Hi. Our coastal water group needs an unmanned flying boat. It should fly out to an algal bloom, alight, take a sample and fly home, with nobody out there to help. Once down, it sits for half an hour with the motor off and the instrument running, then starts itself again. We'll build four a year in our own workshop for our own campaigns. We swap instruments often, so those, the batteries and anything that wears have to be reachable with hand tools. Materials and bought parts should stay near €20,000 a boat, without the instrument.

The instrument box is fixed: 120 mm wide, 240 long, 190 high, with four M4 screws on 80 x 252. It takes 24 V and 50 W, has a 40 mm lens looking out to the left, and needs a hose to the water. I want 14 kg of instrument on short trips, and 10 kg for at least two and a half hours. Four of us carry the boat down a slipway, so it should weigh no more than 70 kg ready to fly. The slipway takes 4.5 m of span. With the wings off, the rest has to go into our van, which is 3.3 m long, 1.7 m wide and 1.5 m high inside.

It lives in salt water and spray. Keep the stall at or below 23 m/s so that we can use sheltered bays, and design for 4 g in the air and 3 g on alighting. A safety pilot ashore must be able to take the controls and stop the motor over a separate radio link. If it carries fuel, any electrics sharing a space with that fuel must be ignition-protected to ISO 8846.

---

**What the water and the van ask for**

I start with the loads. At 70 kg, 4 g puts 70 × 9.81 × 4 / 2 ≈ 1,400 N on each wing, centred about 850 mm out. Alighting at 3 g puts 2,100 N on the hull's bottom.

Energy comes next. With a lift-to-drag ratio of 9, 32 m/s and a propeller efficiency of 0.65, a 76 kg boat needs about 4.1 kW at the shaft. Two and a half hours of that from batteries at 200 Wh/kg would weigh 51 kg, so it has to be petrol. At 0.6 kg/kWh the engine burns 2.5 kg an hour, and 8.7 kg in a 12 litre tank lasts about 3.5 hours.

A nose propeller would work in the bow spray, so the engine goes on a pylon with its shaft 775 mm above the keel. The 650 mm propeller then clears the foredeck by about 31 mm. The price is a high thrust line, which pushes the nose down under power.

For balance afloat I weigh wing-tip floats against floats on struts from the hull. Tip floats would load the wings and leave the boat unable to stand afloat with its wings off. I put the floats 665 mm out, on two aluminium cross-beams. Each displaces about 19 kg, and three times that on its forefoot is 570 N. The front beam then takes 570 × 551.5 / 445.5 = 706 N. At its saddle, 560 mm inboard, the 35 × 4 mm tube sees 706 × 560 / 2,718 = 145 MPa.

**A wing that comes off**

A one-piece 4 m wing won't go into a 3.3 m van. I split it at the pylon and slide two panels, each just under 2 m long, onto one joiner. With 1.5 m² and a lift coefficient of 1.4, a plain wing would stall at 24 m/s. Flaps that swing aft and open a slot should reach about 1.9, which gives 21 m/s.

The spars are stock 6061-T6 box, 50 × 40 × 2.5 mm. A moulded carbon spar would be lighter, but stock tube only has to be sawn and drilled. The joiner is milled to an I-section, and 1,400 N × 822 mm / 7,660 mm³ gives 150 MPa in it. Ribs and foam cores carry the formed skins.

**Shells for four boats a year**

Laid-up glass and carbon would make the lightest hull, but every shell would take far more hand work than a formed sheet. I vacuum-form ASA half shells in female tools instead, split on the centre plane so that each one draws. The hull is 2.2 mm thick. Its chines are rounded so that the sheet follows them, and a bonded liner doubles the bottom. Forebody and afterbody meet at a bulkhead, so each piece fits our router.

A formed sheet's inside strays by up to 1 mm. The plywood frames therefore stand 1.5 mm off it in gap-filling adhesive, with short lands to locate them. Complicated small pieces such as coamings, straps and strut fairings are sintered PA12, which needs no tools. Plates are routed or laser-cut. Screws, nuts and washers are A4 stainless.

The tank's middle lies 20 mm behind the wing's quarter chord, so burning fuel hardly moves the balance. The instrument sits about 0.6 m ahead, under the fore hatch, and its lens looks through a flat pane to port. That makes it part of the balance: without it the centre of gravity moves aft by 10 × 0.595 / 66 = 0.09 m, a quarter of the chord. An empty bay must carry ballast.

**What moves, and what moves it**

The engine is a bought 120 cc flat twin. Its 12 N m at 7,000 rpm is 8.8 kW, good for perhaps 280 N of static thrust. Drag at the hump, a quarter of the weight, would be about 190 N. The crankshaft's bearings take the thrust, and four rubber isolators hold the engine plate. A starter-generator on the crank's tail gives 9.55 / 143 × 120 A = 8 N m for restarting afloat.

I assume a normal-force coefficient of 1 for the flaps and a hinge-moment coefficient of 0.5 for the other surfaces at full travel.

- Flaps: each needs 70 N × 0.104 m = 7.3 N m at 25 m/s. Its servo and linkage give 8.8, so I limit flap speed to 27 m/s. There it needs 8.5, only 3% less on an assumed coefficient, so the load has to be measured before release. There is no brake, so the servo holds that load as long as the flap is down.
- Ailerons: 0.9 N m at 32 m/s, against 3.7.
- Elevator halves: 3.1 N m at 32 m/s. Horns as long as the ailerons' would give 3.1 rated, with no continuous margin. Theirs are a quarter longer, for 3.9 rated and 6.5 peak; the servos turn 38 degrees each way for the surfaces' 25.
- Lower rudder: about 4 N m at 32 m/s, against 3.3 rated and 5.6 peak. Full rudder is for the water and for slow flight.

Flap pivots are 5 mm stainless shoulder screws in plain bushes. The other surfaces hang on three pin hinges each.

**Petrol, current and water kept apart**

Two 22.2 V, 5 Ah packs meet only through diodes. The instrument hangs on one of them, and a relay drops it at half charge, so it can't drain the other, which can still start the engine. Half of 111 Wh at about 70 W lasts some 45 minutes.

Four contacts in series must be closed for the engine to run: the arming plug, the safety pilot's kill contact, a pole of the master switch and a relay held by the autopilot. The safety pilot's receiver also works a changeover on the servo bus.

The loom runs high through sealed glands into the dry bays. Each wing has one plug, mated by hand, with slack folded behind it. Petrol runs from pump to carburettor in one unbroken hose, and the tank breathes over a gooseneck in the nacelle. The bilge pump draws from the tank's bay, and non-return valves let the other bays drain into it.

**Putting it together and getting back in**

Frames, keelson and pylon box go round the tank first, then pumps, floors and avionics. The starboard shells go on with their seam strips, and the port shells close the hull. Floats, tail, wings, instrument and engine follow.

Six screws open each hatch. With the instrument out, the pumps are reached through the fore hatch and a 110 mm hand hole. The tank's case is built in; only its bladder and pick-up come out.

**Against the brief**

- Mass: missed. I estimate 76 kg with 10 kg of instrument and full fuel, 9% over, because formed plastic, plywood and aluminium are heavier than laminate. At a strict 70 kg, 10 kg of instrument leaves only about 2.7 kg of petrol, little more than an hour's, so the endurance is missed. To shed 6 kg, the shells must be laid up after all, in glass alone where an aerial sits behind them or aluminium touches them, since carbon would corrode it in salt water; weighed trial panels have to show whether that is enough.
- Instrument: the box, its screws, lens and hose are met; the hatch opening is 296 mm long and 130 to 178 wide. Its 24 V comes straight from a pack, at 25.2 to 22.8 V; I have to ask you whether it accepts that; if not, it needs a 24 V converter. 14 kg is possible only with 4 kg less fuel, still at about 76 kg, and with the centre of gravity 4 × 0.595 / 76 = 0.03 m further forward.
- Endurance, half an hour afloat and self-starting: to be tested; estimated 3.5 hours at 76 kg, 45 minutes and 8 N m.
- Alighting and taking off unaided: not shown. The autopilot lacks a sensor for height over the water, which must be added to the model. Thrust at hump speed, lower than the static 280 N, has to be measured.
- Stall: to be tested; estimated 21 m/s.
- Span: met, 4.0 m of 4.5. Van: met, 2.97 × 1.51 × 1.34 m with the aerial up, in 3.3 × 1.7 × 1.5.
- 4 g and 3 g: to be tested. At 76 kg the joiner sees about 160 MPa and the spar about 171, below 6061-T6's yield of 240, but the glued joints need a proof load.
- Safety pilot: met in the wiring; each stop contact and the link's range are to be tested.
- ISO 8846: to be tested. Both pumps are bought to it. The sealed arming plug in their bay still needs proof, and so do the wing plugs beside the hoses in the pylon and the ignition box, throttle servo and starter near the carburettor.
- Salt water: to be tested, the bare aluminium above all. Stainless screws and the carbon propeller touch it, so it must be anodised and those joints sealed; the model has neither yet.
- Hand-tool access: met for instrument and packs; to be tested for the pumps, whose screws sit beside the hand hole, and for the tank's bladder, which has to come out through it. The tank's case can't be changed without cutting the hull, but it isn't a part that wears. The bilge strainer under the tank can clog and is out of reach: it needs an access opening, still to be drawn.
- Cost: not costed; it needs a priced parts list to set against the €20,000. Stock spars and tool-free prints serve it, and so does making one piece fit both sides where it can; laid-up shells add cloth and resin.

If control travel were limited only in software, a wrong setting could drive a linkage too far and jam a surface in flight. The slot in each surface's servo cover therefore ends 1.5 to 3 degrees past the arm's travel, and its ends slope so that the arm meets them flat. The ailerons' are loaded most: 8 N m at 20 mm is 400 N on 12.4 mm², or 32 MPa, where sintered PA12 yields at about 45. An arm goes in through its slot near the middle of its travel. I still check travel before each flight.

The throttle misses this. Its servo has no cover, so its arm is limited only in software and could jam the throttle. Its bracket needs two stops that bear 4.5 N m and stand clear of the servo's ear screws and the ignition box; their shape has to be worked out.

I have yet to put the throttle's stops, the height sensor, the strainer's access opening, the aluminium's corrosion protection and the laid-up shells into the model that follows. It isn't released for flight without the first four, nor as a 70 kg boat without the last.

design.py (build123d, millimetres) builds the pieces and their assembly, and ends with product, the parts list, where each made piece names the folder of its shop programs. Its other words: bodies: what moves as one, the first standing still; joins: how the copies of a body hold; joints: a tree, each at 0 in the pose drawn; loops: pins that close a linkage; cables: drawn only; order: each copy with the way it comes from, and how far; show: about six seconds of the product at work; yearly: how many are made in a year; spec: the ratings, loads, sizes and flows of such a product; drives: what moves each axis; tools: tool points with their payload; balances: it walks, flies, swims or balances. Part 1 of 5:

FILE: design.py
"""Unmanned flying boat. x to starboard, y forward, z up; the keel lies on z = 0."""
import math
from bisect import bisect
from contextlib import contextmanager
from functools import cache
from itertools import accumulate

from build123d import *


# ---------------------------------------------------------------- lines of hull, fin, pylon, nacelle and floats
SKIN = 2.2
FLOAT_SKIN = 1.7
GLUE, BED = 0.1, 0.2  # bond line; between a liner and the skin
FILL, LAND_L = 1.5, 16  # a formed skin's inside strays by up to 1: rigid pieces stand off it in gap-filling methacrylate, on lands that are dressed at the dry fit
PLY_LAND_L, TOUCH = 50, 0.04  # a land on plywood's square edge meets the sloping skin along one corner
SEAM = 0.09  # each formed shell stops this far short of its seam
CHINE = 7  # chines and rails are rounded this far to each side, so that the sheet follows them
JOINT_Y = -600  # forebody and afterbody meet on a bulkhead, so that each fits the router
JOINT_LAP, JOINT_STRAP_T, JOINT_SPLIT_Z = 45, 2, 207  # a strap round that bulkhead laps both: alighting stern first at 3 g shears its glue with 0.3 MPa
STRAPPED = SKIN + FILL + JOINT_STRAP_T  # from the outside of the skin to the inside of the strap
FIN_TOP = 1060
FIN_POST = ((-1500, 300), (-1750, FIN_TOP))  # (y, z): the fin's rear face

# Each section stands on a line in the side view, from its foot (y, z) to its crest (y, z).
# sink draws it through the centre plane, which leaves a sharp stem; lean and full shape the deck;
# then come half breadth and height over the foot of the bottom's edge, the lower rail and the upper rail, and the rails' ledge.
HULL = [
    # foot y, z, crest y, z, sink, lean, full, bottom, lower rail, upper rail, ledge
    (1095, 24, 1095, 246, 48, -20, 2.0, 10, 5, 36, 96, 45, 181, 12),
    (1030, 22, 1030, 288, 19, -18, 2.0, 10, 5, 38, 97, 50, 183, 13),
    (960, 19, 960, 330, 4, -14, 2.0, 12, 5, 43, 100, 59, 185, 14),
    (850, 14, 850, 378, 2, -12, 2.2, 22, 6, 61, 105, 82, 190, 15),
    (650, 6, 650, 414, 2, -14, 2.4, 44, 8, 92, 113, 120, 198, 15),
    (400, 1, 400, 419, 2, -18, 2.5, 62, 10, 118, 120, 149, 206, 12),
    (100, 0, 100, 428, 2, -22, 2.5, 70, 12, 132, 123, 166, 209, 9),
    (-250, 7, -250, 444, 2, -24, 2.6, 52, 12, 128, 116, 168, 202, 7),
    (-600, 32, -600, 450, 2, -22, 2.7, 22, 8, 104, 86, 154, 170, 5),
    (-900, 76, -900, 450, 2, -16, 2.7, 12, 6, 66, 42, 126, 119, 2),
    (-1150, 126, -1110, 455, 2, -16, 2.7, 9, 6, 22, 15, 93, 66, 0),
    (-1330, 168, -1200, 476, 2, -14, 2.8, 8, 6, 17, 13, 60, 42, 0),
    (-1480, 204, -1262, 511, 2, 8, 3.0, 7, 6, 14, 13, 30, 32, 0),
    (-1580, 290, -1304, 560, 2, 14, 3.4, 7, 6, 14, 13, 24, 30, 0),
    (-1640, 450, -1352, 645, 2, 14, 3.8, 7, 6, 13, 13, 21, 28, 0),
    (-1710, 670, -1428, 788, 2, 13, 4.0, 6, 6, 11, 13, 18, 28, 0),
    (-1780, 890, -1518, 945, 2, 10, 4.0, 6, 6, 10, 13, 15, 28, 0),
    (-1845, 1090, -1628, 1090, 2, 7, 4.0, 6, 6, 9, 13, 12, 28, 0),
]
PYLON_BLEND = 10
# trailing edge y, z, leading edge y, z, sink, half thickness, bluntness behind
PYLON = [
    (-560, 375, 190, 375, 2, 88, 1.0),
    (-540, 420, 165, 420, 2, 78, 1.0),
    (-505, 455, 108, 455, 2, 62, 0.9),
    (-466, 500, 74, 500, 2, 55, 0.6),
    (-424, 560, 72, 560, 2, 53, 0.4),
    (-392, 600, 104, 600, 2, 58, 0.4),
    (-350, 660, 130, 660, 2, 68, 0.4),
]
# chin y, z, crest y, z, sink, half width, fullness
NACELLE = [
    (290, 670, 290, 776, 46, 44, 3.0),
    (235, 610, 235, 814, 8, 88, 3.6),
    (165, 588, 165, 826, 2, 116, 4.0),
    (50, 586, 50, 826, 2, 122, 4.0),
    (-100, 590, -100, 806, 2, 114, 3.2),
    (-230, 602, -230, 772, 2, 90, 2.6),
    (-320, 618, -320, 738, 4, 63, 2.2),
    (-385, 634, -385, 712, 14, 44, 2.0),
    (-440, 642, -440, 700, 38, 34, 2.0),
]
COWL = [
    (374, 706, 374, 830, 2, 76, 2.2),
    (358, 664, 358, 833, 2, 122, 3.6),
    (325, 622, 325, 835, 2, 154, 5.0),
    (270, 594, 270, 837, 2, 166, 6.0),
    (200, 583, 200, 837, 2, 166, 6.5),
    (120, 580, 120, 837, 2, 160, 6.5),
]
FLOAT_X = 665
# keel y, z, crest y, z, sink, lean, full, bottom's edge, rail, ledge
FLOAT = [
    (425, 120, 425, 262, 43, -14, 2.0, 15, 6, 40, 116, 10),
    (360, 116, 360, 268, 19, -14, 2.0, 15, 6, 45, 119, 11),
    (280, 111, 280, 278, 6, -14, 2.1, 18, 6, 57, 123, 11),
    (130, 103, 130, 294, 5, -10, 2.4, 35, 7, 85, 129, 10),
    (-40, 94, -40, 296, 5, 2, 2.6, 47, 8, 95, 130, 4),
    (-190, 86, -190, 290, 5, 20, 2.7, 47, 8, 89, 120, 0),
    (-270, 85, -270, 286, 5, 26, 2.7, 41, 9, 83, 110, 0),
    (-360, 102, -360, 282, 5, 28, 2.7, 30, 10, 74, 88, 0),
    (-560, 143, -560, 273, 5, 24, 2.7, 20, 9, 51, 56, 0),
    (-720, 184, -720, 268, 7, 16, 2.7, 13, 8, 27, 34, 0),
    (-790, 204, -790, 266, 28, 12, 2.7, 12, 8, 21, 27, 0),
]


def blend(rows, count):
    """Rows at even steps, on curves that pass through the given ones and never overshoot them."""
    steps = [(math.dist(a[:2], b[:2]) + math.dist(a[2:4], b[2:4]) + max(abs(v - u) for u, v in zip(a[4:], b[4:]))) for a, b in zip(rows, rows[1:])]
    rates = [[(v - u) / h for u, v in zip(a, b)] for a, b, h in zip(rows, rows[1:], steps)]
    slopes = [rates[0], *([2 * p * q / (p + q) if p * q > 0 else 0 for p, q in zip(a, b)] for a, b in zip(rates, rates[1:])), rates[-1]]
    marks, out = [0, *accumulate(steps)], []
    for i in range(count):
        s = i * marks[-1] / (count - 1)
        k = min(bisect(marks, s), len(steps)) - 1
        t, h = (s - marks[k]) / steps[k], steps[k]
        out.append([(1 + 2 * t) * (1 - t) ** 2 * a + t * (1 - t) ** 2 * h * p + t * t * (3 - 2 * t) * b + t * t * (t - 1) * h * q for a, b, p, q in zip(rows[k], rows[k + 1], slopes[k], slopes[k + 1])])
    return out


def boat_section(length, lean, full, *chines):
    """Corners from the keel up over the rails, and the deck's curve: (half breadth, height)."""
    *chines, ledge = chines
    corners = [(0, 0), tuple(chines[:2])]
    for b, h in zip(chines[2::2], chines[3::2]):
        b0, h0 = corners[-1]
        drop = 8 * math.tanh((h - h0) / 20)
        corners += [(b - (b - b0) * drop / (h - h0) - ledge, h - drop), (b, h)]

    def deck(f):
        t = math.sin(f * math.pi / 2)
        return (b + lean * t) * math.sqrt(max(1 - abs(t) ** full, 0)), h + (length - h) * t
    return corners, deck


def pylon_section(length, half, blunt):
    """A streamlined section; blunt runs from 0, a sharp trailing edge, to 1, an ellipse."""
    return [], lambda f: (half * math.sin(f * math.pi), length * (blunt * (1 - math.cos(f * math.pi)) / 2 + (1 - blunt) * math.sin(f * math.pi / 2)))


def egg_section(length, half, full):
    """Round at the chin, widest above the middle."""
    widest = math.sqrt((1 + full) ** (-1 / full) * full / (1 + full))

    def side(f):
        t = (1 - math.cos(f * math.pi)) / 2
        return half / widest * math.sqrt(max(t * (1 - t ** full), 0)), length * t
    return [], side


def half_section(before, row, after, section, wall, taper=0.0):
    """One section: its keel and three points round each corner, and the points of its curve.
    It is drawn in by wall square to the surface, and by the surface's run over taper."""
    def frame(r):
        foot, way = Vector(-r[4], r[0], r[1]), Vector(0, r[2] - r[0], r[3] - r[1])
        return (lambda p, up=way.normalized(): foot + Vector(p[0], 0, 0) + up * p[1]), *section(way.length, *r[5:])
    (put0, corners0, curve0), (put, corners, curve), (put1, corners1, curve1) = frame(before), frame(row), frame(after)
    ahead = Vector(1, 0, 0).cross(put((0, 1)) - put((0, 0)))

    def inward(a, b, run):
        normal = ahead.cross((put(b) - put(a)).normalized())
        slope = run.dot(normal) / run.dot(ahead)
        return normal, wall * math.hypot(1, slope) + taper * abs(slope)

    def on_curve(f):
        normal, depth = inward(curve(f - 1e-4 if corners else max(f - 1e-4, 0)), curve(min(f + 1e-4, 1)), put1(curve1(f)) - put0(curve0(f)))
        return put(curve(f)) + normal * depth

    def reach(inside, end):
        for _ in range(24):
            middle = (inside + end) / 2
            inside, end = (middle, end) if on_curve(middle).X > 0.5 - row[4] else (inside, middle)
        return inside
    chain, mitres = [*corners, curve(0.05)], []
    for k, corner in enumerate(corners):
        run = put1(corners1[k]) - put0(corners0[k])
        (n, d), (m, e) = inward(chain[max(k - 1, 0)], chain[max(k, 1)], run), inward(corner, chain[k + 1], run)
        mitres.append(put(corner) + (n * d + m * e) / (1 + n.dot(m)))
    sides = [math.dist(a, b) for a, b in zip(corners, corners[1:])]
    runouts = [CHINE * math.tanh(0.47 * min(sides[k:k + 2]) / CHINE) for k in range(len(sides))]
    first, last = 0.05 * runouts[-1] / math.dist(*chain[-2:]) if corners else reach(0.5, 0), reach(0.5, 1)
    spots = [on_curve(first + (last - first) * k / 16) for k in range(17)]
    points = (mitres or spots)[:1]
    for k, runout in enumerate(runouts, 1):
        ways = [(put(chain[i]) - put(chain[k])).normalized() for i in (k - 1, k + 1)]
        a, b = (mitres[k] + way * max(runout - (mitres[k] - put(chain[k])).dot(way), 0.5) for way in ways)
        b = spots[0] if k == len(runouts) else b
        points += [a, (a + b + 2 * mitres[k]) / 4, b]
    return points, spots


def half_body(rows, section, count, wall=0.0, y=(-3000, 3000)):
    """The starboard half of a smooth body, reaching past the centre plane; with wall, the room inside it; with y, a stretch of it."""
    rows, wires = blend(rows, 4 * count + 1), []
    for k in (k for k in range(0, len(rows), 4) if y[0] < rows[k][0] < y[1]):
        points, spots = half_section(rows[max(k - 1, 0)], rows[k], rows[min(k + 1, 4 * count)], section, wall)
        back = [spots[-1], *(Vector(-60, p.Y, p.Z) for p in (spots[-1], points[0])), points[0]]
        curves = [Edge.make_spline(some, parameters=list(range(len(some)))) for some in (*(points[i:i + 3] for i in range(1, len(points), 3)), spots)]
        wires.append(Wire([*map(Edge.make_line, back, back[1:]), *(edge for pair in zip(map(Edge.make_line, points[::3], points[1::3]), curves) for edge in pair), curves[-1]]))
    return Solid.make_loft(wires)


@cache
def hull(wall=0.0):
    return half_body(HULL, boat_section, 60, wall)


@cache
def pylon(wall=0.0):
    return half_body(PYLON, pylon_section, 24, wall)


@cache
def nacelle(wall=0.0):
    return half_body(NACELLE, egg_section, 30, wall)


@cache
def float_body(wall=0.0):
    return half_body(FLOAT, boat_section, 36, wall)


def station(rows, y):
    """The row whose foot lies at y, between its two neighbours."""
    fine = blend(rows, 401)
    k = next(k for k, r in enumerate(fine) if r[0] < y)
    f = (y - fine[k - 1][0]) / (fine[k][0] - fine[k - 1][0])
    return [[a + (b - a) * f for a, b in zip(fine[i - 1], fine[i])] for i in (k - 1, k, k + 1)]


def on_skin(rows, section, y, k, in_section=False):
    """The place of point k (0 to 16) of the curve at y, with z outward: square to the skin, or to the section's curve only."""
    spots, ahead, astern = (half_section(*station(rows, y + d), section, 0)[1] for d in (0, 5, -5))
    run = Vector(0, 1, 0) if in_section else ahead[k] - astern[k]
    normal = run.cross(spots[k + 1] - spots[k - 1])
    return Plane(spots[k], x_dir=run, z_dir=normal * math.copysign(1, normal.X)).location


def on_bilge(rows, y, f, flat=1):
    """The same on the bottom (flat 0), or on the flat between its edge and the rail, the fraction f up it."""
    (a, b), ahead, astern = (half_section(*station(rows, y + d), boat_section, 0)[0][3 * flat:3 * flat + 2] for d in (0, 5, -5))
    run = (ahead[0] - astern[0]) * (1 - f) + (ahead[1] - astern[1]) * f
    return Plane(a + (b - a) * f, x_dir=run, z_dir=run.cross(b - a)).location


def frame_plane(rows, y, thickness):
    """The front face of a frame that stands on the section at y: x to starboard, y up, z aft."""
    r = station(rows, y)[1]
    up = Vector(0, r[2] - r[0], r[3] - r[1]).normalized()
    return Plane(Vector(0, r[0], r[1]) - up * (r[1] / up.Z), x_dir=(1, 0, 0), z_dir=Vector(1, 0, 0).cross(up)).offset(-thickness / 2)


def frame_outline(rows, section, y, thickness, wall):
    """The outline of that frame in its plane: lines and arcs that clear the skin by a bond line."""
    plane = frame_plane(rows, y, thickness)
    points, spots = ([Vector(*tuple(plane.to_local_coords(p))[:2]) for p in some] for some in half_section(*station(rows, y), section, wall + GLUE, thickness / 2))
    spots = [p for p in spots if p.X > 1.5]
    side = [Edge.make_three_point_arc(*spots[k:k + 3]) for k in range(0, len(spots) - 2, 2)]
    side += [Edge.make_line(*spots[-2:])] * (len(spots) % 2 == 0)
    if len(points) > 1:
        points[0] += (points[1] - points[0]) * ((1 - points[0].X) / (points[1].X - points[0].X))
    corners = points[:1]
    for a, m, b in zip(points[1::3], points[2::3], points[3::3]):  # it stands clear of each rounded chine
        corners += [a, m * 2 - (a + b) / 2, b] if (m - a).cross((b - a).normalized()).Z < -0.03 else [a, b]
    side += map(Edge.make_line, corners, corners[1:])
    across = [Edge.make_line(p, (-p.X, p.Y)) for p in (points[0] if len(points) > 1 else spots[0], spots[-1])]
    return Face(Wire([*side, *across, *(to_port(e) for e in side)]))


def slab(x=(-3000, 3000), y=(-3000, 3000), z=(-3000, 3000)):
    return Solid.make_box(x[1] - x[0], y[1] - y[0], z[1] - z[0], Plane((x[0], y[0], z[0])))


def bar(a, b, d):
    way = Vector(b) - Vector(a)
    return Solid.make_cylinder(d / 2, way.length, Plane(a, z_dir=way))


def across(outline, x0=-3000, x1=3000):
    """An outline of the side view (y, z), extruded along x."""
    return Solid.extrude(Plane.YZ.offset(x0) * outline.face(), (x1 - x0, 0, 0))


def polygon(*points):
    return Face(Wire.make_polygon(points))


def rounded(u, v, radius):
    """A rectangle from u[0] to u[1] and v[0] to v[1] with round corners."""
    face = polygon((u[0], v[0]), (u[1], v[0]), (u[1], v[1]), (u[0], v[1]))
    return face.fillet_2d(radius, face.vertices())


def starboard(shape, **limits):
    return (shape & slab(x=(0, 3000), **limits)).solid()


def to_port(shape):
    return shape.mirror(Plane.YZ)


def whole(shape, **limits):
    """Both halves of a half body, within limits."""
    half = starboard(shape, **limits)
    return half.fuse(to_port(half)).solid()


def handed(shape, side):
    return shape if side > 0 else to_port(shape)


# ---------------------------------------------------------------- aerofoils
# leading edge y, z, chord, thickness, camber, incidence; the sections are NACA four-digit ones
WING = (-130, 645, 380, 0.145, 0.04, 2)
TAIL = (-1525, 671, 313, 0.12, 0, 0)
STRUT = (45, 0, 130, 0.31, 0, 0)  # about its cross-beam
FOIL_STEPS = (0, 0.11, 0.21, 0.33, 0.47, 0.62, 0.76, 0.89, 0.95, 1)  # root of the chord's fraction: one arc a step


def foil_point(foil, s, wall=0.0):
    """(y, z) at s, which runs from -1 (trailing edge, below) over 0 (nose) to 1."""
    y, z, chord, thick, camber, incidence = foil

    def at(s):
        x = s * s
        half = 5 * thick * (0.2969 * abs(s) - 0.126 * x - 0.3516 * x ** 2 + 0.2843 * x ** 3 - 0.1015 * x ** 4)
        mean = camber * ((0.8 * x - x * x) / 0.16 if x < 0.4 else (0.2 + 0.8 * x - x * x) / 0.36)
        return Vector(y - x * chord, z + chord * (mean - x * math.tan(math.radians(incidence)) + math.copysign(half, s)))
    way = (at(s + 1e-5) - at(s - 1e-5)).normalized()
    return at(s) + Vector(-way.Y, way.X) * wall


def foil_z(foil, y, side, wall=0.0):
    s = side * math.sqrt((foil[0] - y) / foil[2])
    return foil_point(foil, s - side * (y - foil_point(foil, s, wall).X) / (2 * abs(s) * foil[2]), wall).Y


def foil_face(foil, wall=0.0, splines=False, edge=0.0):
    """With edge, it thickens evenly along the chord to a trailing edge of that thickness."""
    steps = [s for s in FOIL_STEPS if s < 0.5 or foil_point(foil, s, wall).Y - foil_point(foil, -s, wall).Y > wall]
    steps = [s for a, b in zip(steps, steps[1:]) for s in (a, (a + b) / 2)] + steps[-1:]
    if splines:
        steps = [k / 12 * (0.88 if wall else 1) for k in range(13)]
    gain = Vector(0, max(edge - (foil_point(foil, 1) - foil_point(foil, -1)).length, 0) / 2)
    upper, lower = ([foil_point(foil, side * s, wall) + gain * side * s * s for s in steps] for side in (1, -1))
    if splines:
        return Face(Wire([Edge.make_spline(upper[::-1] + lower[1:], parameters=list(range(25))), Edge.make_line(lower[-1], upper[-1])]))
    return Face(Wire([*(Edge.make_three_point_arc(*p[k:k + 3]) for p in (upper, lower) for k in range(0, len(steps) - 1, 2)), Edge.make_line(upper[-1], lower[-1])]))


def foil_part(foil, wall, y=(-3000, 3000), z=(-3000, 3000)):
    return (foil_face(foil, wall) & polygon((y[0], z[0]), (y[1], z[0]), (y[1], z[1]), (y[0], z[1]))).face()


# ---------------------------------------------------------------- inside the hull: all
PLY = 6
FLOOR_T, THICK_PLY = 9, 12
SLOT = 0.2  # play in a plywood slot
RELIEF_R, RELIEF_IN = 1.7, 1.5  # the router clears each square inside corner
FRAMES = {  # y of the foot, thickness
    "Bow bulkhead": (880, PLY), "Fore frame": (672, PLY), "Fore bulkhead": (146, PLY), "Main frame front": (-100, FLOOR_T), "Main frame rear": (-298, FLOOR_T),
    "Joint bulkhead": (JOINT_Y, THICK_PLY), "Aft bulkhead": (-1060, PLY), "Tail frame": (-1330, PLY), "Lower fin rib": (-1580, PLY), "Upper fin rib": (-1705, PLY),
}
FRAME_LANDS, KEEL_LAND = (0.38, 0.7), 40  # of a frame's height; half breadth of the land at its keel
LAND_DROP = {"Main frame rear": 10}  # clear of the upper rail
EASED = {"Bow bulkhead": 0.25, "Fore frame": 0.09}  # cut smaller where the skin tapers
CRESTS = {"Fore bulkhead": 7, "Aft bulkhead": 5, "Tail frame": 12, "Lower fin rib": 14, "Upper fin rib": 18}  # cut short, so that a seam strip runs over
# A liner laps the keel seam and doubles the bottom from chine to chine: 13 MPa under a slam of 126 kPa. Wall, then the ends (y, z) of its upper edge.
LINERS = {"Bottom": (2.3, (JOINT_Y + JOINT_LAP + GLUE, 48), (FRAMES["Bow bulkhead"][0] - PLY / 2 - GLUE, 48)), "Keel": (1.6, (-1440, 212), (JOINT_Y - JOINT_LAP - GLUE, 56))}
KEEL_FLAT = 0.8  # a liner's keel is blunted this far: it leaves room for the seam's bead of glue, and a land for the keelsons
PYLON_FEET = {"Main frame front": (74, 408), "Main frame rear": (70, 418)}  # x, z: the frames are notched for the pylon's blend
NECKS = {"Main frame front": 46, "Main frame rear": 41}  # half breadth of each frame's neck in the pylon
PYLON_DECK_Z = 480  # the deck shuts the hull off from the nacelle, which spray enters at the wing roots
DECK_GLANDS, DECK_HOSE_Y, VENT_UNION_Y, GLUE_NOTCH_Y = (-30, -200), 40, (-345, -380), (-70, -170, -230)
CLEAT_W, CLEAT_L = 12, 100
WEB_PLACES, WEB_TOP, WEB_TABS = (-100, -262), 600, ((505, 530), (560, 585))  # two webs box the cheeks in over the deck
LOOM = (58, 355)  # x and z of the two cable ways
BUSH_HOLE, BUSH_BORE, LANE_R = 32, 27, 8.8
AFT_LOOM_Z = 380
GLANDS = {"Fore bulkhead": [(-LOOM[0], LOOM[1]), LOOM], "Joint bulkhead": [(-LOOM[0], LOOM[1]), LOOM], "Aft bulkhead": [(0, AFT_LOOM_Z)]}  # no water or petrol vapour passes these
TANK_Y, TANK_Z, TANK_HALF, TANK_R = (-455, -35), (108, 268), 98, 40
TANK_PLAY, TANK_PAD, HORN_H = 4, 6, 70  # the tank lies in foam, squeezed by a third
TANK_PLATE = ((-60, 60), (184, 256))  # its bladder and pick-up come out behind this plate, and through the hand hole
TANK_PORTS = ((30, 222), (-30, 222), (0, 230))  # x, z: feed, filler and vent
HAND_HOLE_Z, HAND_HOLE_D, BAY_COVER_D, BAY_COVER_PCD = 218, 110, 150, 134  # in the fore bulkhead
LIMBERS = {"Fore frame": 14, "Main frame front": 14, "Main frame rear": 14, "Tail frame": 7}  # radius of the notch that lets bilge water by
DRAINS, DRAIN_D = {"Fore bulkhead": [(-14, 18)], "Joint bulkhead": [(-12, 56), (12, 56)], "Aft bulkhead": [(0, 128)]}, 10  # non-return valves, which open toward the tank's bay
STRAINER_AT, VENT_STRAINER_AT, STRAINER_D, STRAINER_L = (-380, 34), (-520, 70), 20, 14  # afloat, nearly 4 degrees bow up, the bilge is deepest at the strainer
BILGE_WAY, CROSSINGS = (-20, 72), (-345, 55)  # x, z of its hose in the main frames; y of the notches by which water crosses to the strainer and to the drain plug
INSERT_HOLE = 6.5  # for a self-tapping insert in plywood
KEELSON_HALVING, CHEEK_HALVING = 60, 385  # heights at which slotted plates meet
FORE_FLOOR_Z, AFT_FLOOR_Z = 130, 215
AFT_FLOOR_END = -1035
CHEEK_X = 22  # inner faces of the two pylon cheeks
FIREWALL_Y, SHIELD_T = (140, 152), 0.4
SHIELD_Y = FIREWALL_Y[1] + SHIELD_T  # the face that the engine sees
FIREWALL_TABS = ((625, 657), (752, 784))
FIREWALL_WAY, FIREWALL_WAY_D, FIREWALL_LANES = (48, 672), 26, {"starter": (2, 4, 8), "ignition": (1, -7, 3.5), "throttle": (-7, -2, 3.5)}  # x, z in the gland, and the cable
FIREWALL_HOSE, HOSE_D, HOSE_GLAND_D, VENT_UNION_D, UNION_TAIL = (58, 643), 7, 12, 14, 10
NUT_PLATE_W, NUT_PLATE_T, SLEEVE_D = 16, 6, 12  # a nut plate has two M6 holes; at the firewall, sleeves keep their preload off the plywood
HATCHES = {"Fore": (205, 555, 362, 110, 86), "Aft": (-990, -660, 392, 70, 93)}  # y from, to, sill, half breadths there
HATCH_R, HATCH_GAP, STOP_D = 10, 0.6, 9
HATCH_HOLE = 5  # for M4: it takes up the 0.9 by which a printed hatch and its coaming may differ from end to end
SEAL_T, SEAL_SQUEEZED, SEAL_W = 3, 2, 16  # closed-cell EPDM foam, squeezed by a third
WINDOW_Y, WINDOW_W, WINDOW_T = (665, 860), 62, 1.6
TROUGH, TROUGH_W = ((705, 390), (860, 381)), 30  # (y, z): the floor of the trough along which the camera looks, from its upright pane forward
WINDOW_CUT = ((697, 404), (790, 383.5), (846, 379))
PANE_T, PANE_H, APERTURE = 2, 18, (20, 13)  # flat cast acrylic at the back of the trough, and the opening behind it
PAYLOAD_PORT = on_skin(HULL, boat_section, 400, 3)  # the payload looks out to port, through a flat pane in a bezel
PORT_AT, PORT_D, PORT_LAP, PORT_PANE_T, BEZEL_H = (PAYLOAD_PORT.position.Y, PAYLOAD_PORT.position.Z), 70, 7, 3, 5
FOIL_Y, FOIL_SPAN = 895, 170  # the bow foil's leading edge
FOIL_FOOT, FOIL_BOLTS, FOIL_SEAT, FOIL_BLOCK_TOP = (52, 36), [(x, FOIL_Y - 32) for x in (-9, 9)], 8, 42

# ---------------------------------------------------------------- floats
BEAM_Y = {"Front": 124, "Rear": -321.5}
BEAM_Z, BEAM_D, BEAM_WALL, BEAM_HALF = 298, 35, 4, 530  # the tube inside each strut: 146 MPa with three times a float's displacement on its forefoot
SADDLE_X, SADDLE_L, SADDLE_BOLTS = 105, 40, (12, 27)
ELBOW_X = 470
ELBOW = ((0, 0, 0), (45, 0, 2), (90, -4, 8), (132, -12, 15), (170, -25, 24), (204, -43, 34))  # x and z from its root, droop
ELBOW_DROP = {"Front": 1, "Rear": 1.25}
ELBOW_TOE, DECK_SLOPE = 1, 30  # an elbow meets the float's deck, which slopes so on average, in a step this high: a feather edge won't print
FLOAT_BOLT_X, FLOAT_BOLT_PITCH = 46, 22  # two bolts stand athwartships in each elbow, inboard of the float's keel: a side slap of 285 N pulls one with 0.6 kN
FLOAT_BOLTS = [FLOAT_BOLT_X + s * FLOAT_BOLT_PITCH / 2 for s in (-1, 1)]
FLOAT_NUT_Z, FLOAT_GRIP = {"Front": 256, "Rear": 251}, 37  # the nut plate's upper face, and the washers' seat over it
FLOAT_WEB, FLOAT_BOSS, FLOAT_BOSS_H = 4, 24, 14  # of a float's frame: its thickness, that round a nut plate, and how far this reaches under the plate's face
FLOAT_LINER = (2.3, (-295, 101), (240, 128))  # as the hull's: 24 MPa under a slam of 126 kPa
FLOAT_TONGUE = (-415, -255)  # y: here the rear frame itself laps the seams

# ---------------------------------------------------------------- seam strips: all
# Each is bonded half in one shell, on the bench, and is the joggle that locates and laps the other. Its bodies, y and z, and the y of its lands.
STRIP_T, STRIP_HALF, STRIP_REACH, DAM_HALF = 1.2, 15, 20, 30  # its edge lies where breadth and depth from the seam add up to the reach: a lap of 14 or more
STRIP_BED = 0.8  # in the hull's deep shells a strip lies in this much glue between its lands
NACELLE_SPLIT_Y, FIN_SPLIT_Z = -140, 660  # each fits the printer
FORE_STRIPS = {
    "Stem strip": ((hull,), (FRAMES["Bow bulkhead"][0] + PLY / 2, 1100), (0, 400), (895,)),
    "Foredeck strip": ((hull,), (HATCHES["Fore"][1] + 6, FRAMES["Fore frame"][0] - PLY / 2), (380, 440), (580, 650)),
    "Pylon foot strip": ((hull, pylon), (40, HATCHES["Fore"][0] - 6), (400, PYLON_DECK_Z), (185,), "Fore bulkhead"),
    "Pylon neck strip": ((pylon, nacelle), (40, FIREWALL_Y[0]), (PYLON_DECK_Z + PLY, 610), (115,)),
    "Front nacelle strip": ((nacelle,), (NACELLE_SPLIT_Y, FIREWALL_Y[0]), (750, 840), (-100, 100)),
    "Rear nacelle strip": ((nacelle,), (-440, NACELLE_SPLIT_Y), (680, 840), (-330, -180)),
    "Pylon tail strip": ((pylon,), (-490, -320), (PYLON_DECK_Z + PLY, 612), (-440, -390)),
    "Pylon heel strip": ((hull, pylon), (JOINT_Y + JOINT_LAP, -420), (420, PYLON_DECK_Z), (-540, -480)),
}
AFT_STRIPS = {
    "Aft deck strip": ((hull,), (-1400, HATCHES["Aft"][0] - 14), (420, FIN_SPLIT_Z), (-1320, -1080)),
    "Fin strip": ((hull,), (-1625, -1340), (FIN_SPLIT_Z, FIN_TOP - 25), (-1570, -1380)),
}
FLOAT_STRIPS = {
    "Float bow strip": ((float_body,), (BEAM_Y["Front"] + FLOAT_WEB, 430), (0, 320)),
    "Float deck strip": ((float_body,), (FLOAT_TONGUE[1], BEAM_Y["Front"] - FLOAT_WEB), (250, 320)),
    "Float stern strip": ((float_body,), (-800, FLOAT_TONGUE[0]), (0, 320)),
}

# ---------------------------------------------------------------- wing
WING_SKIN, TAIL_SKIN, PRINT_WALL = 1.45, 1.25, 1.8
ROOT_X, TIP_X = CHEEK_X + PLY + 0.2, 1800
TIP = ((1800, -130, -509, 0.145), (1825, -131.5, -509, 0.143), (1860, -138, -509, 0.138), (1900, -153, -509, 0.128), (1940, -185, -509, 0.112), (1970, -235, -509, 0.095), (1990, -300, -506, 0.08), (2000, -380, -498, 0.06))  # x, nose, tail, thickness
TIP_EDGE = 1.2  # the trailing edge keeps this thickness out to the end, so that it prints
UPPER_END, LOWER_END, WEB_Y = -416, -370, (-368, -362)
SPAR_Y, SPAR_Z, SPAR_W, SPAR_H, SPAR_WALL, SPAR_END = -239.5, 655, 50, 40, 2.5, 1780
JOINER_W, JOINER_H, JOINER_WALL, JOINER_HALF = 44, 34.8, 8, 350  # its lands are milled 0.2 under the measured bore of the spars, which are sawn from one length
JOINER_LANDS = (130, 280, 320)  # x: the inner land's end, and both ends of the outer one
JOINER_RELIEF, JOINER_RAMP, JOINER_NOSE_H, JOINER_CHAMFER = 0.6, 10, 26, 1.5
JOINER_POCKETS = ((-285, -130), (-100, 100), (130, 285))
WING_SCREW_X = (115, 300)
RIB_X = (ROOT_X, 66, 1092, 1560, 1770)
CORES, CORE_WALL = {"Inner": (72.1, 348.9), "Middle": (354.1, 959.9), "Outer": (1098.1, 1558.9)}, 8  # x from and to
NOSE_CORE_X, NOSE_CORE_L = (1000, 1580, 1676), 90  # ahead of the two servos, and at the tip
PIN_AT, PIN_D, PIN_L = ((-175, 652), (-340, 651)), 10, 60
WING_WAY, WAY_D = (-290, 668), 14
PLUG_AT, PLUG_D, PLUG_L, PLUG_ROOM = (-314, 651), 14, 22, 24  # the wing's plug is mated by hand before the wing goes home, and then lies free in the root rib
FLAP_X, FLAP_PIVOT, FLAP_FLAT = (2, 1365), (-340, 500), 630
FLAP_SECTION = ((-384, 630), (-377, 637), (-380.5, 643), (-402, 652), (-435, 653.5), (-510, 631.6), (-510, 630))
FLAP_SLOT_Y, FLAP_PIN = (-428, -388), (-383, 581)
BRACKET_X, BRACKET_T, BRACKET_Y = (352, 963), 4, (-338, -283)
FITTING_T, PIN_HOLE = 5, 3.1  # flap arms and horns
AILERON_X, AILERON_AXIS, AILERON_CHORD = (1369, 1798), (-427, 643.7), 83
AILERON_HINGES = (1410, 1560, 1740)
NOSE_R, EDGE_T = 13, 1.6  # of ailerons and elevator
HORN_SLOT_Y, HORN_PINS = (-47, -13), {"aileron": (-2, -38), "elevator": (-2, -47.5)}
NOTCH, NOTCH_DEPTH, CUTTER_R = (-10, 20), 7, 2.5  # along a hinge's 12 mm pin: room for a hook at one end, and for the pin to come out at the other
SHANK_D, FIXED_SHANK, MOVING_SHANK = 6, 44, 36
BOOM_X, BOOM_Z, BOOM_D, BOOM_Y = 985, 638, 10, (-204, 487)
BOOM_MOUTH_W, BOOM_MOUTH_Y = 8, -150  # the socket is open below from here forward, so that its lip is 1.5 thick; the boom's glue fills it

# ---------------------------------------------------------------- tail
TAIL_ROOT_X, TAIL_SKIN_X, TAIL_TIP_X = 40, (60, 652), 667
TAIL_SKIN_END, TAIL_BEAM_Y = -1704, (-1699, -1687)
TAIL_TUBE_Y, TAIL_TUBE_D, TAIL_TUBE_WALL, TAIL_TUBE_HALF = -1570, 20, 3, 500
TAIL_WAY_Y, TAIL_PIN_Y, TAIL_BOLT_X = -1595, -1665, 50
TAIL_RIB_X = (200, 470)
LEAD_PLUG_D, LEAD_PLUG_L, LEAD_SOCKET_L, TAIL_WAY_D = 10, 18, 12, 14  # each tailplane half and each rudder servo has a plug
ELEVATOR_X, ELEVATOR_AXIS, ELEVATOR_CHORD = (1.5, 665), (-1715, 671), 122
ELEVATOR_HINGES = (110, 290, 600)
RUDDER_AXIS, RUDDER_R = ((-1522, 282), (-1765, FIN_TOP)), (24.5, 12)
RUDDERS = {  # rows of z and trailing edge y; the corner cut away for the elevator; heights of hinges and horn
    "Upper": (((698, -1823), (FIN_TOP, -1882)), ((-1745, 697), (-1860, 766), (-1860, 697)), (740, 880, 1000), 798),
    "Lower": (((282, -1682), (382, -1772), (640, -1814)), ((-1700, 641), (-1830, 596), (-1830, 641)), (325, 440, 605), 490),
}
RUDDER_HORN = 40
SKEG = ((207, 4, -1488), (232, 22, -1600), (249, 25, -1651), (276, 24.5, -1677))  # z, half breadth, trailing edge y
SKEG_EYE, SKEG_EYE_D = (-1540, 258), 10  # for a stern line
FIN_CAP_T, AERIAL_Y, AERIAL_RAKE, AERIAL_L = 4, -1660, 6, 275
AERIAL_BASE_D, AERIAL_BASE_L, CAP_PLUG_H = 10, 20, 19
DISC_Y, DISC_Z, DISC_D, DISC_T = -1721, 1113, 96, 1.5

# ---------------------------------------------------------------- servos and links
# case length, width, length over the ears, ear thickness, ear holes along and across, top over the ears, bottom under them, shaft from the end, collar, spline, arm
SERVOS = {"Wing": (66, 30, 83, 4, 75, 17.8, 15, 41, 16.5, 18, 8, 45), "Tail": (40.4, 20, 54.5, 2.5, 49.5, 10, 10, 26.7, 10.1, 13, 5.9, 32)}
BAYS = {"Wing": ((-60, 29), (-84, 22)), "Tail": ((-40, 23), (-62, 50))}  # the cover, along the case and along the shaft
WELL_WALL, WELL_SOCKET = 1.5, (-4, 28)  # a rudder servo lies in a closed well; y and z of the socket in its front wall
COVER_T, COVER_GAP, ARM_T, NECK, BALL_W = 4, 0.4, 3, 7, 7
LINK_SPACER, LINK_SPACER_D = 17, 16  # a flap's link stands off its outer arm, clear of the bracket
ARM_GAP = 1.8  # a bush's flange and its end play lie between arm and bracket
FLAP_ARM_X = (BRACKET_X[0] - BRACKET_T / 2 - ARM_GAP - FITTING_T / 2, BRACKET_X[1] + BRACKET_T / 2 + ARM_GAP + FITTING_T / 2)
FLAP_LINK_X = FLAP_ARM_X[1] + FITTING_T / 2 + LINK_SPACER + BALL_W + ARM_T / 2
AILERON_LINK_X, ELEVATOR_LINK_X = 1600, 350
WING_SERVO_Y, TAIL_SERVO_Y = -298, -1622
RUDDER_SERVO = {"Upper": (130, 19.3), "Lower": (158, 25.4)}  # ahead of the hinge line, and the fin's half breadth there
LINKS = {"flap": 122, "aileron": 134, "elevator": 100, "Upper": 131, "Lower": 159, "throttle": 90}  # from ball to ball
TRAVEL = {"flap": (0, 35), "aileron": (-25, 15), "elevator": (-25, 25), "rudder": (-30, 30), "throttle": (-37.5, 37.5)}  # trailing edge down is positive
ARM_SWING, STOP_PAST = {"Wing": (29, 45), "Aileron": (17, 17), "Tail": (39, 39)}, 1.5  # degrees that an arm turns at most, aft and forward from square to the skin; its cover's slot stops it this far past them
POSE = {"starboard flap": 15, "port flap": 15, "starboard aileron": -10, "port aileron": 2, "starboard elevator": -5, "port elevator": -5}  # the ailerons' arms pass their slots near mid travel

# ---------------------------------------------------------------- engine
CRANK_Z, CYLINDER_Y, HUB_Y = 775, 272, 376
ISOLATOR_H, ISOLATOR_FOOT_T, ISOLATOR_STUD = 20, 4, 20
PLATE_Y, PLATE_T = SHIELD_Y + ISOLATOR_H, 6
ISOLATOR_X, ISOLATOR_Z = (-55, 55), (705, 795)
ISOLATORS = [(x, z) for x in ISOLATOR_X for z in ISOLATOR_Z]
ENGINE_BOLTS = [(x, CRANK_Z + z) for x in (-40, 40) for z in (-45, 45)]  # the engine's flange: 4 x M6 on 80 x 90
ENGINE_DOWELS, DOWEL_D, DOWEL_L = [(x, 744) for x in (-53, 53)], 4, 12  # with the stator's spigot they hold the air gap even to 0.15
DIAMOND_D, DIAMOND_LAND, DIAMOND_W = 3.97, 0.8, 3.2  # the starboard one is a diamond pin with its lands upright: it takes up 0.16 each way between the two holes
DIAMOND_SHANK, DIAMOND_PRESS, DOWEL_ROOM = 3, 0.02, 0.5  # its head is shut in between the plate and the floor of the engine's blind hole
STATOR_SPIGOT_D = 22
EXHAUST_NOTCH = ((100, 208), (679, 739))  # y, z: the cowl stands 20 clear of each pipe
FLANGE_Y = 224
STARTER_BOLTS = [(20 * math.cos(math.radians(a)), CRANK_Z + 20 * math.sin(math.radians(a))) for a in (90, 210, 330)]
THROTTLE_X, THROTTLE_AXIS, THROTTLE_SERVO, THROTTLE_BOLT_X = -30, (290, 700), (205, 672), (-42, 10)
PROP_D, PROP_PITCH, PROP_HUB, PROP_POSE, HUB_PCD, PILOT_D = 650, 305, 24, 23, 29, 10  # the hub: 10 mm pilot, 6 x M5 on 29
BLADE = ((18, 38, 14), (62, 42, 11), (112, 52, 8), (168, 56, 6.5), (224, 49, 5), (278, 37, 3.5), (PROP_D / 2, 20, 2))  # radius, chord, thickness
SPINNER_D, SPINNER_L, BACKPLATE_T, REGISTER_H, WASHER_T, PILOT_L = 112, 128, 3, 2, 4, 44
COWL_WALL, COWL_SCREW_SPOTS = 2, (4, 10)
COWL_HOLE_Z, COWL_HOLE_D, COWL_DRAIN, COWL_DRAIN_D = 682, 12, (190, 578), 7  # air for the carburettor, under the spinner; y, z of the spout at the chin

# ---------------------------------------------------------------- equipment: all
BOARD, BOARD_AT, BOARD_HOLES, STANDOFF = (110, 120, 1.6), (48, -692), (34, 41), 12
LID, LID_WALL, LID_FLANGE = (78, 92, 24), 1.5, 2  # over the board's fuses and relays
TERMINALS = {  # the power board's plugs
    "regulator B": (-38, 53), "pack B": (-13, 53), "pack A": (13, 53), "regulator A": (38, 53),
    "bilge pump": (-47, 10), "arming plug": (-47, -8), "ignition": (-47, -20), "fuel pump": (-47, -32), "starter": (-47, -44),
    "autopilot": (48, 10), "payload": (47, -6), "video": (47, -19), "master switch": (47, -35), "pilot's kill": (47, -49),
}
UNITS = {  # length, width, height
    "Starter controller": (90, 50, 30), "Autopilot": (120, 70, 35), "Servo regulator": (110, 56, 22), "Radio modem": (80, 45, 22), "Receiver": (45, 30, 15),
    "Ignition box": (70, 45, 25), "Fuel pump": (60, 36, 36), "Bilge pump": (60, 36, 36), "Water separator": (60, 36, 36), "Video transmitter": (45, 30, 15), "Changeover": (45, 30, 15),
}
EAR_L, EAR_T = 12, 3
AFT_UNITS = {"Autopilot": (-55, -688), "Starter controller": (55, -968), "Radio modem": (-8, -968), "Receiver": (-62, -965), "Video transmitter": (-110, -664), "Changeover": (-110, -738)}
REGULATOR_Z, IGNITION_Z = 304, 632  # on the joint bulkhead; on the firewall
PUMPS = {"Fuel pump": (85, 200), "Bilge pump": (-85, 200), "Water separator": (45, 85)}  # x, z on the fore bulkhead, in the tank's bay
STRIP_AERIAL, VIDEO_AERIAL_Z, RECEIVER_AERIAL_AT = (12, 80, 4), 555, (-30, 375)  # on the pylon's front web; x, z on the aft bulkhead, 100 over the water
PAYLOAD, PAYLOAD_Y, PAYLOAD_BOLT_X = (120, 240, 190), 370, 40
PAYLOAD_SOCKET_X, PAYLOAD_SOCKET_Z, PAYLOAD_TAIL = (22, 0, -22), 170, (-25, -128, 70)  # on the payload's aft face: power, data and video; sampling water
CHOCK_ARM, CHOCK_W = 14, 12
PACK, PACK_Y, STRAP_X, STRAP_W, STRAP_T, STRAP_FOOT = (150, 48, 50), -835, 45, 20, 1.5, 20
STRAP_H = PACK[2] + SEAL_SQUEEZED  # over a foam pad
CAMERA_Z, CAMERA_BOLT_X, LENS_Z, LENS_D = 380, 26, 399, 12  # it looks level, and sees the water from 7 degrees down
SWITCH_D, SWITCH_BUSH, SWITCH_L = 50, 22, 34


# ---------------------------------------------------------------- planes and outlines that several pieces share
X_AXIS = Vector(1, 0, 0)
POST_UP = Vector(0, FIN_POST[1][0] - FIN_POST[0][0], FIN_POST[1][1] - FIN_POST[0][1]).normalized()
POST_PLANE = Plane((0, *FIN_POST[0]), x_dir=(-1, 0, 0), z_dir=POST_UP.cross(X_AXIS))  # z forward, y up the post
RUDDER_UP = Vector(0, RUDDER_AXIS[1][0] - RUDDER_AXIS[0][0], RUDDER_AXIS[1][1] - RUDDER_AXIS[0][1]).normalized()
RUDDER_AHEAD = RUDDER_UP.cross(X_AXIS)


def post_y(z):
    return FIN_POST[0][0] + (z - FIN_POST[0][1]) * POST_UP.Y / POST_UP.Z


def behind_post(ahead=0.0):
    """The side view of all that lies behind the fin's rear face, or behind a plane so far ahead of it."""
    shift = ahead / POST_UP.Z
    return polygon((post_y(150) + shift, 150), (post_y(1120) + shift, 1120), (-1950, 1120), (-1950, 150))


def on_rudder_axis(z):
    return Vector(0, *RUDDER_AXIS[0]) + RUDDER_UP * ((z - RUDDER_AXIS[0][1]) / RUDDER_UP.Z)


def bay_depth(size):
    """From a servo's shaft to the outside of its cover."""
    return SERVOS[size][1] / 2 + COVER_T + 0.5


def bay_plane(bay):
    """A starboard servo's place: the origin on its arm at the shaft, x forward, y out through the skin, z away from the case."""
    if bay in RUDDERS:
        ahead, half = RUDDER_SERVO[bay]
        return Plane(on_rudder_axis(RUDDERS[bay][3]) + RUDDER_AHEAD * ahead + X_AXIS * (half - bay_depth("Tail")), x_dir=RUDDER_AHEAD, z_dir=-RUDDER_UP)
    x, y, z = {
        "flap": (FLAP_LINK_X, WING_SERVO_Y, foil_z(WING, WING_SERVO_Y - 16, -1) + bay_depth("Wing")),
        "aileron": (AILERON_LINK_X, WING_SERVO_Y, foil_z(WING, WING_SERVO_Y - 16, -1) + bay_depth("Wing")),
        "elevator": (ELEVATOR_LINK_X, TAIL_SERVO_Y, foil_z(TAIL, TAIL_SERVO_Y - 20, -1) + bay_depth("Tail")),
        "throttle": (THROTTLE_X, *THROTTLE_SERVO),
    }[bay]
    return Plane((x, y, z), x_dir=(0, 1, 0), z_dir=(-1, 0, 0))


def bay_block(size, low, high, grow=(0.0, 0.0), radius=4.0):
    """A block of the cover's outline, grown along the case and along the shaft, from y = low to high in the servo's frame."""
    (x0, x1), (z0, z1) = BAYS[size]
    return Solid.extrude(Plane.XZ.offset(-low) * rounded((x0 - grow[0], x1 + grow[0]), (z0 - grow[1], z1 + grow[1]), radius), (0, high - low, 0))


def bay_window(bay):
    size = "Wing" if bay in ("flap", "aileron") else "Tail"
    return bay_plane(bay) * bay_block(size, bay_depth(size) - 10, bay_depth(size) + 10)


def hatch_cut(which, inset=0.0, drop=0.0):
    y0, y1, sill = HATCHES[which][:3]
    return rounded((y0 + inset, y1 - inset), (sill + inset - drop, 520), HATCH_R - inset)


def window_cut():
    (y0, z0), (y1, _) = WINDOW_CUT[0], WINDOW_CUT[-1]
    face = polygon(*WINDOW_CUT, (y1, z0 + 30), (y0, z0 + 30))
    return face.fillet_2d(4, face.vertices())


def wing_cut():
    return foil_face(WING, -0.6)


def nacelle_cut():
    return polygon((FIREWALL_Y[1], 560), (400, 560), (400, 900), (FIREWALL_Y[1], 900))


def disc(y, z, d):
    return Face(Wire.make_circle(d / 2, Plane((y, z, 0))))


def cowl_screw_places():
    return [on_skin(NACELLE, egg_section, sum(FIREWALL_Y) / 2, k, True) for k in COWL_SCREW_SPOTS]


ARMING_PLUG = on_skin(HULL, boat_section, 0, 9)
BILGE_OUTLET, HULL_DRAIN = on_skin(HULL, boat_section, 70, 7), on_bilge(HULL, 100, 0.5, 0)  # to port; ashore, on an even keel, the bilge is deepest at the drain plug
TANK_VENT, GOOSENECK_Z = on_skin(PYLON[::-1], pylon_section, -431, 7), 740  # to port under the wing, 370 over the water
FORE_BREATHER, AFT_BREATHERS = on_skin(HULL, boat_section, 610, 7), [on_skin(HULL, boat_section, -930, 6), on_skin(HULL, boat_section, -1200, 7)]  # to port, one for each dry bay
FILLER = on_skin(HULL, boat_section, -20, 7)  # to port
INTAKE = on_bilge(HULL, 190, 0.5)  # the payload's, to port and under water
VENT_INLET, VENT_OUTLET = on_skin(PYLON[::-1], pylon_section, -401, 3), on_skin(NACELLE, egg_section, -302, 13)  # they air the tank's bay
SCUPPER = on_skin(PYLON[::-1], pylon_section, -474, 2)  # to port: it drains the pylon's deck
STEM_HOLES = [on_skin(HULL, boat_section, 992, 11), on_skin(HULL, boat_section, 970, 12)]  # air leaves here as the bow's foam rises, which then shuts them
MASTER_SWITCH, CHARGING_SOCKET = on_skin(HULL, boat_section, -790, 5), on_skin(HULL, boat_section, -860, 5)  # to port
FLOAT_DRAINS = [on_bilge(FLOAT, y, 0.27) for y in (150, -260, -385)]  # each of a float's three bays has a plug and a vent, toward the hull
FLOAT_VENTS = [on_skin(FLOAT, boat_section, y, 10) for y in (230, -100, -450)]
FITTING_D, FITTING_L, VENT_D, VENT_L, BREATHER_D, STEM_HOLE_D = 16, 12, 14, 8, 25, 8


def forebody_holes(side):
    """Place and diameter of each drilled hole, as on the starboard half."""
    to_starboard = [(ARMING_PLUG, FITTING_D), (VENT_INLET, VENT_D), (VENT_OUTLET, VENT_D), *((place, STEM_HOLE_D) for place in STEM_HOLES)]
    to_port = [*((place, FITTING_D) for place in (FILLER, INTAKE, BILGE_OUTLET, HULL_DRAIN)), (TANK_VENT, VENT_D), (FORE_BREATHER, BREATHER_D), (SCUPPER, 6)]
    return [(place, 4) for place in cowl_screw_places()] + (to_starboard if side > 0 else to_port)


def afterbody_holes(side):
    return [(MASTER_SWITCH, SWITCH_BUSH), (CHARGING_SOCKET, FITTING_D), *((place, BREATHER_D) for place in AFT_BREATHERS)] * (side < 0)


def float_holes():
    return [(place, FITTING_D) for place in FLOAT_DRAINS] + [(place, VENT_D) for place in FLOAT_VENTS]


def foil_bolt_ways(d=6.6):
    return [bar((x, y, -5), (x, y, FOIL_BLOCK_TOP + 5), d) for x, y in FOIL_BOLTS]


def forebody_cuts():
    return [hatch_cut("Fore"), nacelle_cut(), wing_cut(), window_cut(), *(disc(y, BEAM_Z, BEAM_D + 0.4) for y in BEAM_Y.values())]


def afterbody_cuts():
    return [hatch_cut("Aft"), behind_post(), disc(TAIL_TUBE_Y, TAIL[1], TAIL_TUBE_D + 0.3), disc(TAIL_WAY_Y, TAIL[1], LEAD_PLUG_D)]

# ---------------------------------------------------------------- hull shells
@cache
def forebody_solid(wall=0.0, past=0.0):
    """Hull, pylon and nacelle, blended into one; past carries it a little beyond its two open sides."""
    limits = slab(x=(-past, 500), y=(JOINT_Y - 20 * past, 1200))
    body = (hull(wall) & limits).solid().fuse((pylon(wall) & limits).solid(), (nacelle(wall) & limits).solid()).solid()
    roots = [edge for edge in body.edges() if (edge @ 0.5).X > 1 and (edge @ 0.5).Y > JOINT_Y + 1 and (edge @ 0.5).Z > PYLON[0][1]]
    return body.fillet(PYLON_BLEND + wall, roots)


@cache
def forebody_shell():
    with BuildPart() as shell:
        add(forebody_solid())
        add(forebody_solid(SKIN, 0.2), mode=Mode.SUBTRACT)
        add(slab((SEAM, 500), (JOINT_Y + SEAM, 1200)), mode=Mode.INTERSECT)
        add([across(cut, -10, 300) for cut in forebody_cuts()], mode=Mode.SUBTRACT)
    return shell.part


def make_forebody(side):
    with BuildPart() as half:
        add(forebody_shell())
        for place, d in forebody_holes(side):
            with Locations(place):
                Cylinder(d / 2, 14, mode=Mode.SUBTRACT)
        add([foil_bolt_ways()[1], *[across(disc(*PORT_AT, PORT_D), 0, 300)] * (side < 0)], mode=Mode.SUBTRACT)
    return handed(half.part, side)


@cache
def afterbody_shell():
    with BuildPart() as shell:
        add(hull() & slab((SEAM, 500), (-2000, JOINT_Y - SEAM), (-10, FIN_TOP)))
        add(hull(SKIN), mode=Mode.SUBTRACT)
        add([across(cut, -10, 300) for cut in afterbody_cuts()], mode=Mode.SUBTRACT)
    return shell.part


def make_afterbody(side):
    with BuildPart() as half:
        add(afterbody_shell())
        if side > 0:
            add([bay_window(which) for which in RUDDERS], mode=Mode.SUBTRACT)
        for place, d in afterbody_holes(side):
            with Locations(place):
                Cylinder(d / 2, 14, mode=Mode.SUBTRACT)
    return handed(half.part, side)


def liner_plane(liner):
    """On a liner's upper edge at its aft end: y forward along that edge, z up."""
    aft, fore = (Vector(0, *end) for end in liner[1:])
    return Plane(aft, x_dir=X_AXIS, z_dir=X_AXIS.cross(fore - aft))


def keel_point(y, wall, x=0.0):
    """(y, z) on the bottom, x from the keel and wall inside the skin."""
    a, b = half_section(*station(HULL, y), boat_section, wall)[0][:2]
    point = a + (b - a) * ((x - a.X) / (b.X - a.X))
    return Vector(point.Y, point.Z)


def liner_room(which, wall):
    """The bottom of the hull with a blunted keel, a little longer and higher than a liner."""
    _, aft, fore = LINERS[which]
    y0, y1, top = aft[0] - 20, fore[0] + 20, aft[1] + 20
    keel = [keel_point(y0 - 10 + (y1 - y0 + 20) * k / 30, wall) + Vector(0, KEEL_FLAT) for k in range(31)]
    rim = [keel[-1], (keel[-1].X, top + 20), (keel[0].X, top + 20), keel[0]]
    above = Face(Wire([Edge.make_spline(keel), *map(Edge.make_line, rim, rim[1:])]))
    return (whole(hull(wall), y=(y0, y1), z=(-10, top)) & across(above, -200, 200)).solid()


def make_liner(which):
    wall, aft, fore = LINERS[which]
    with BuildPart() as liner:
        add(liner_room(which, SKIN + BED))
        add(liner_room(which, SKIN + BED + wall), mode=Mode.SUBTRACT)
        add(liner_plane(LINERS[which]) * slab(y=(0, math.dist(aft, fore)), z=(-100, 0)), mode=Mode.INTERSECT)
        add([*foil_bolt_ways(), to_port(HULL_DRAIN * bar((0, 0, 2), (0, 0, -FITTING_L), FITTING_D))], mode=Mode.SUBTRACT)
    return liner.part


def lined(which):
    """From the outside of the skin to what is bonded on a liner."""
    return SKIN + BED + LINERS[which][0] + GLUE


def make_crash_foam():
    y, t = FRAMES["Bow bulkhead"]
    with BuildPart() as foam:  # poured in the bow, which it fills; drawn clear of the skin and the stem strip
        add(whole(hull(SKIN + STRIP_BED + STRIP_T + BED), y=(y + t / 2, 1040)))
    return foam.part


@cache
def joint_room(wall, past=0):
    """The hull inside wall, as long as the joint's strap."""
    return starboard(half_body(HULL, boat_section, 60, wall, (JOINT_Y - 250, JOINT_Y + 250)), y=(JOINT_Y - JOINT_LAP - past, JOINT_Y + JOINT_LAP + past))


def make_joint_strap(z, land_z):
    """The half between the heights z. The joint bulkhead stands in it, right behind the shells' butt."""
    with BuildPart() as strap:
        add(joint_room(SKIN + FILL))
        add(joint_room(SKIN + GLUE) & slab(z=(land_z, land_z + LAND_L)))
        add(joint_room(STRAPPED, 1), mode=Mode.SUBTRACT)
        add(slab(z=z), mode=Mode.INTERSECT)
        mirror(about=Plane.YZ)
    return strap.part


def seam_room(bodies, wall, half, y, z, past=0.0):
    """What lies inside wall beside a seam, to starboard; past carries it beyond its limits."""
    limits = slab((-past, half + past), *((low - past + GLUE, high + past - GLUE) for low, high in (y, z)))
    first, *more = ((body(wall) & limits).solid() for body in bodies)
    return first.fuse(*more).solid() if more else first


def spaced(wire, step):
    count = round(wire.length / step)
    return [wire @ (k / count) for k in range(count)]


def seam_bevel(bodies, wall, y, z):
    """A core with sides at 45 degrees, which trims a strip's edge blunt however steep the skin."""
    window = Plane.YZ * rounded(*((low - 3 * STRIP_REACH, high + 3 * STRIP_REACH) for low, high in (y, z)), STRIP_REACH)
    with BuildSketch() as side_view:
        add([Plane.YZ.to_local_coords((body(wall) & window).face()) for body in bodies])
    spots = spaced(Wire.make_polygon(spaced(side_view.face().outer_wire(), 10)).offset_2d(-STRIP_REACH), 12)
    turn = sum(a.cross(b).Z for a, b in zip(spots, spots[1:] + spots[:1]))
    outward = [(spots[(k + 2) % len(spots)] - spots[k - 2]).cross(Vector(0, 0, turn)).normalized() for k in range(len(spots))]
    rings = ([spot + (way + Vector(0, 0, 1)) * x for spot, way in zip(spots, outward)] for x in (-1, STRIP_HALF + 1))
    return Plane.YZ * Solid.make_loft([Wire([Edge.make_spline(ring, periodic=True, parameters=list(range(len(ring) + 1)))]) for ring in rings], ruled=True)


def make_seam_strip(bodies, y, z, lands=(), dam=None):
    """dam names a bulkhead over whose crest a web on the strip shuts the pylon's foot."""
    wall = SKIN + STRIP_BED if lands else FLOAT_SKIN + GLUE
    with BuildPart() as strip:
        add(seam_room(bodies, wall, STRIP_HALF, y, z))
        if lands:
            tight = seam_room(bodies, SKIN + GLUE, STRIP_HALF, y, z)
            add([(tight & slab(y=(at - LAND_L / 2, at + LAND_L / 2))).solid() for at in lands])
        add(seam_room(bodies, wall + STRIP_T, STRIP_HALF, y, z, 0.2), mode=Mode.SUBTRACT)
        add(seam_bevel(bodies, wall, y, z), mode=Mode.SUBTRACT)
        if float_body in bodies:  # the liner laps the keel here
            add(slab(y=(FLOAT_LINER[1][0] - GLUE, FLOAT_LINER[2][0] + 1), z=(0, 200)), mode=Mode.SUBTRACT)
        if dam:
            add(seam_room(bodies, wall + GLUE, DAM_HALF, frame_faces(dam), (crest_height(dam) + FILL, z[1])))
        mirror(about=Plane.YZ)
    return strip.part


# ---------------------------------------------------------------- frames: x to starboard, y up, z aft
def frame_faces(name):
    y, t = FRAMES[name]
    return y - t / 2, y + t / 2


def ears(name, x, y, along_x):
    """Where a unit's two screws stand."""
    reach = UNITS[name][0] / 2 + EAR_L / 2
    return [(x + s * reach, y) if along_x else (x, y + s * reach) for s in (-1, 1)]


def saddle_bolts():
    return [(x + s * SADDLE_BOLTS[0], BEAM_Z + t * SADDLE_BOLTS[1]) for x in (-SADDLE_X, SADDLE_X) for s in (-1, 1) for t in (-1, 1)]


def bay_cover_screws():
    return [(at.position.X, HAND_HOLE_Z + at.position.Y) for at in PolarLocations(BAY_COVER_PCD / 2, 6, 30)]


def tank_outline(grow):
    return rounded((-TANK_HALF - grow, TANK_HALF + grow), (TANK_Z[0] - grow, TANK_Z[1] + grow), TANK_R + grow)


def with_lands(clear, tight, heights, keel=None):
    """The outline clear, with a land out to the outline tight on either side at each of these heights, and at any keel."""
    with BuildSketch() as outline:
        with Locations(*[(0, height) for height in heights]):
            Rectangle(400, PLY_LAND_L)
        if keel:
            with Locations((0, keel)):
                Circle(KEEL_LAND)
        add(tight, mode=Mode.INTERSECT)
        add(clear)
    return outline.sketch


def reliefs(outline):
    """The middles of the reliefs in a plate's square inside corners."""
    face = outline.face()
    pairs = [pair for edges in (wire.order_edges() for wire in face.wires()) for pair in zip(edges, [*edges[1:], edges[0]])]
    square = [(a, b) for a, b in pairs if min(a.length, b.length) > 3 * RELIEF_R and abs((a % 1).dot(b % 0)) < 0.01]
    return [middle for a, b in square if not face.is_inside(middle := a @ 1 + (b % 0 - a % 1).normalized() * RELIEF_IN)]


def hull_outline(name, gap):
    """It follows the skin, and any liner that the frame stands on, at a distance of gap."""
    y, t = FRAMES[name]
    plane = frame_plane(HULL, y, t)
    with BuildSketch() as outline:
        add(frame_outline(HULL, boat_section, y, t, SKIN + gap - GLUE + EASED.get(name, 0)))
        for which, (_, aft, fore) in LINERS.items():
            if aft[0] < y < fore[0]:
                edge = liner_plane(LINERS[which])
                with Locations((0, (edge.origin - plane.origin).dot(edge.z_dir) / plane.y_dir.dot(edge.z_dir) + 2)):
                    Rectangle(400, 200, align=(Align.CENTER, Align.MAX), mode=Mode.SUBTRACT)
                bottom = add(frame_outline(HULL, boat_section, y, t, lined(which) + gap - 2 * GLUE))
                with Locations((0, bottom.bounding_box().min.Y + KEEL_FLAT)):
                    Rectangle(40, 10, align=(Align.CENTER, Align.MAX), mode=Mode.SUBTRACT)
    return outline.sketch


def crest_height(name):
    return hull_outline(name, TOUCH).bounding_box().max.Y - CRESTS[name]
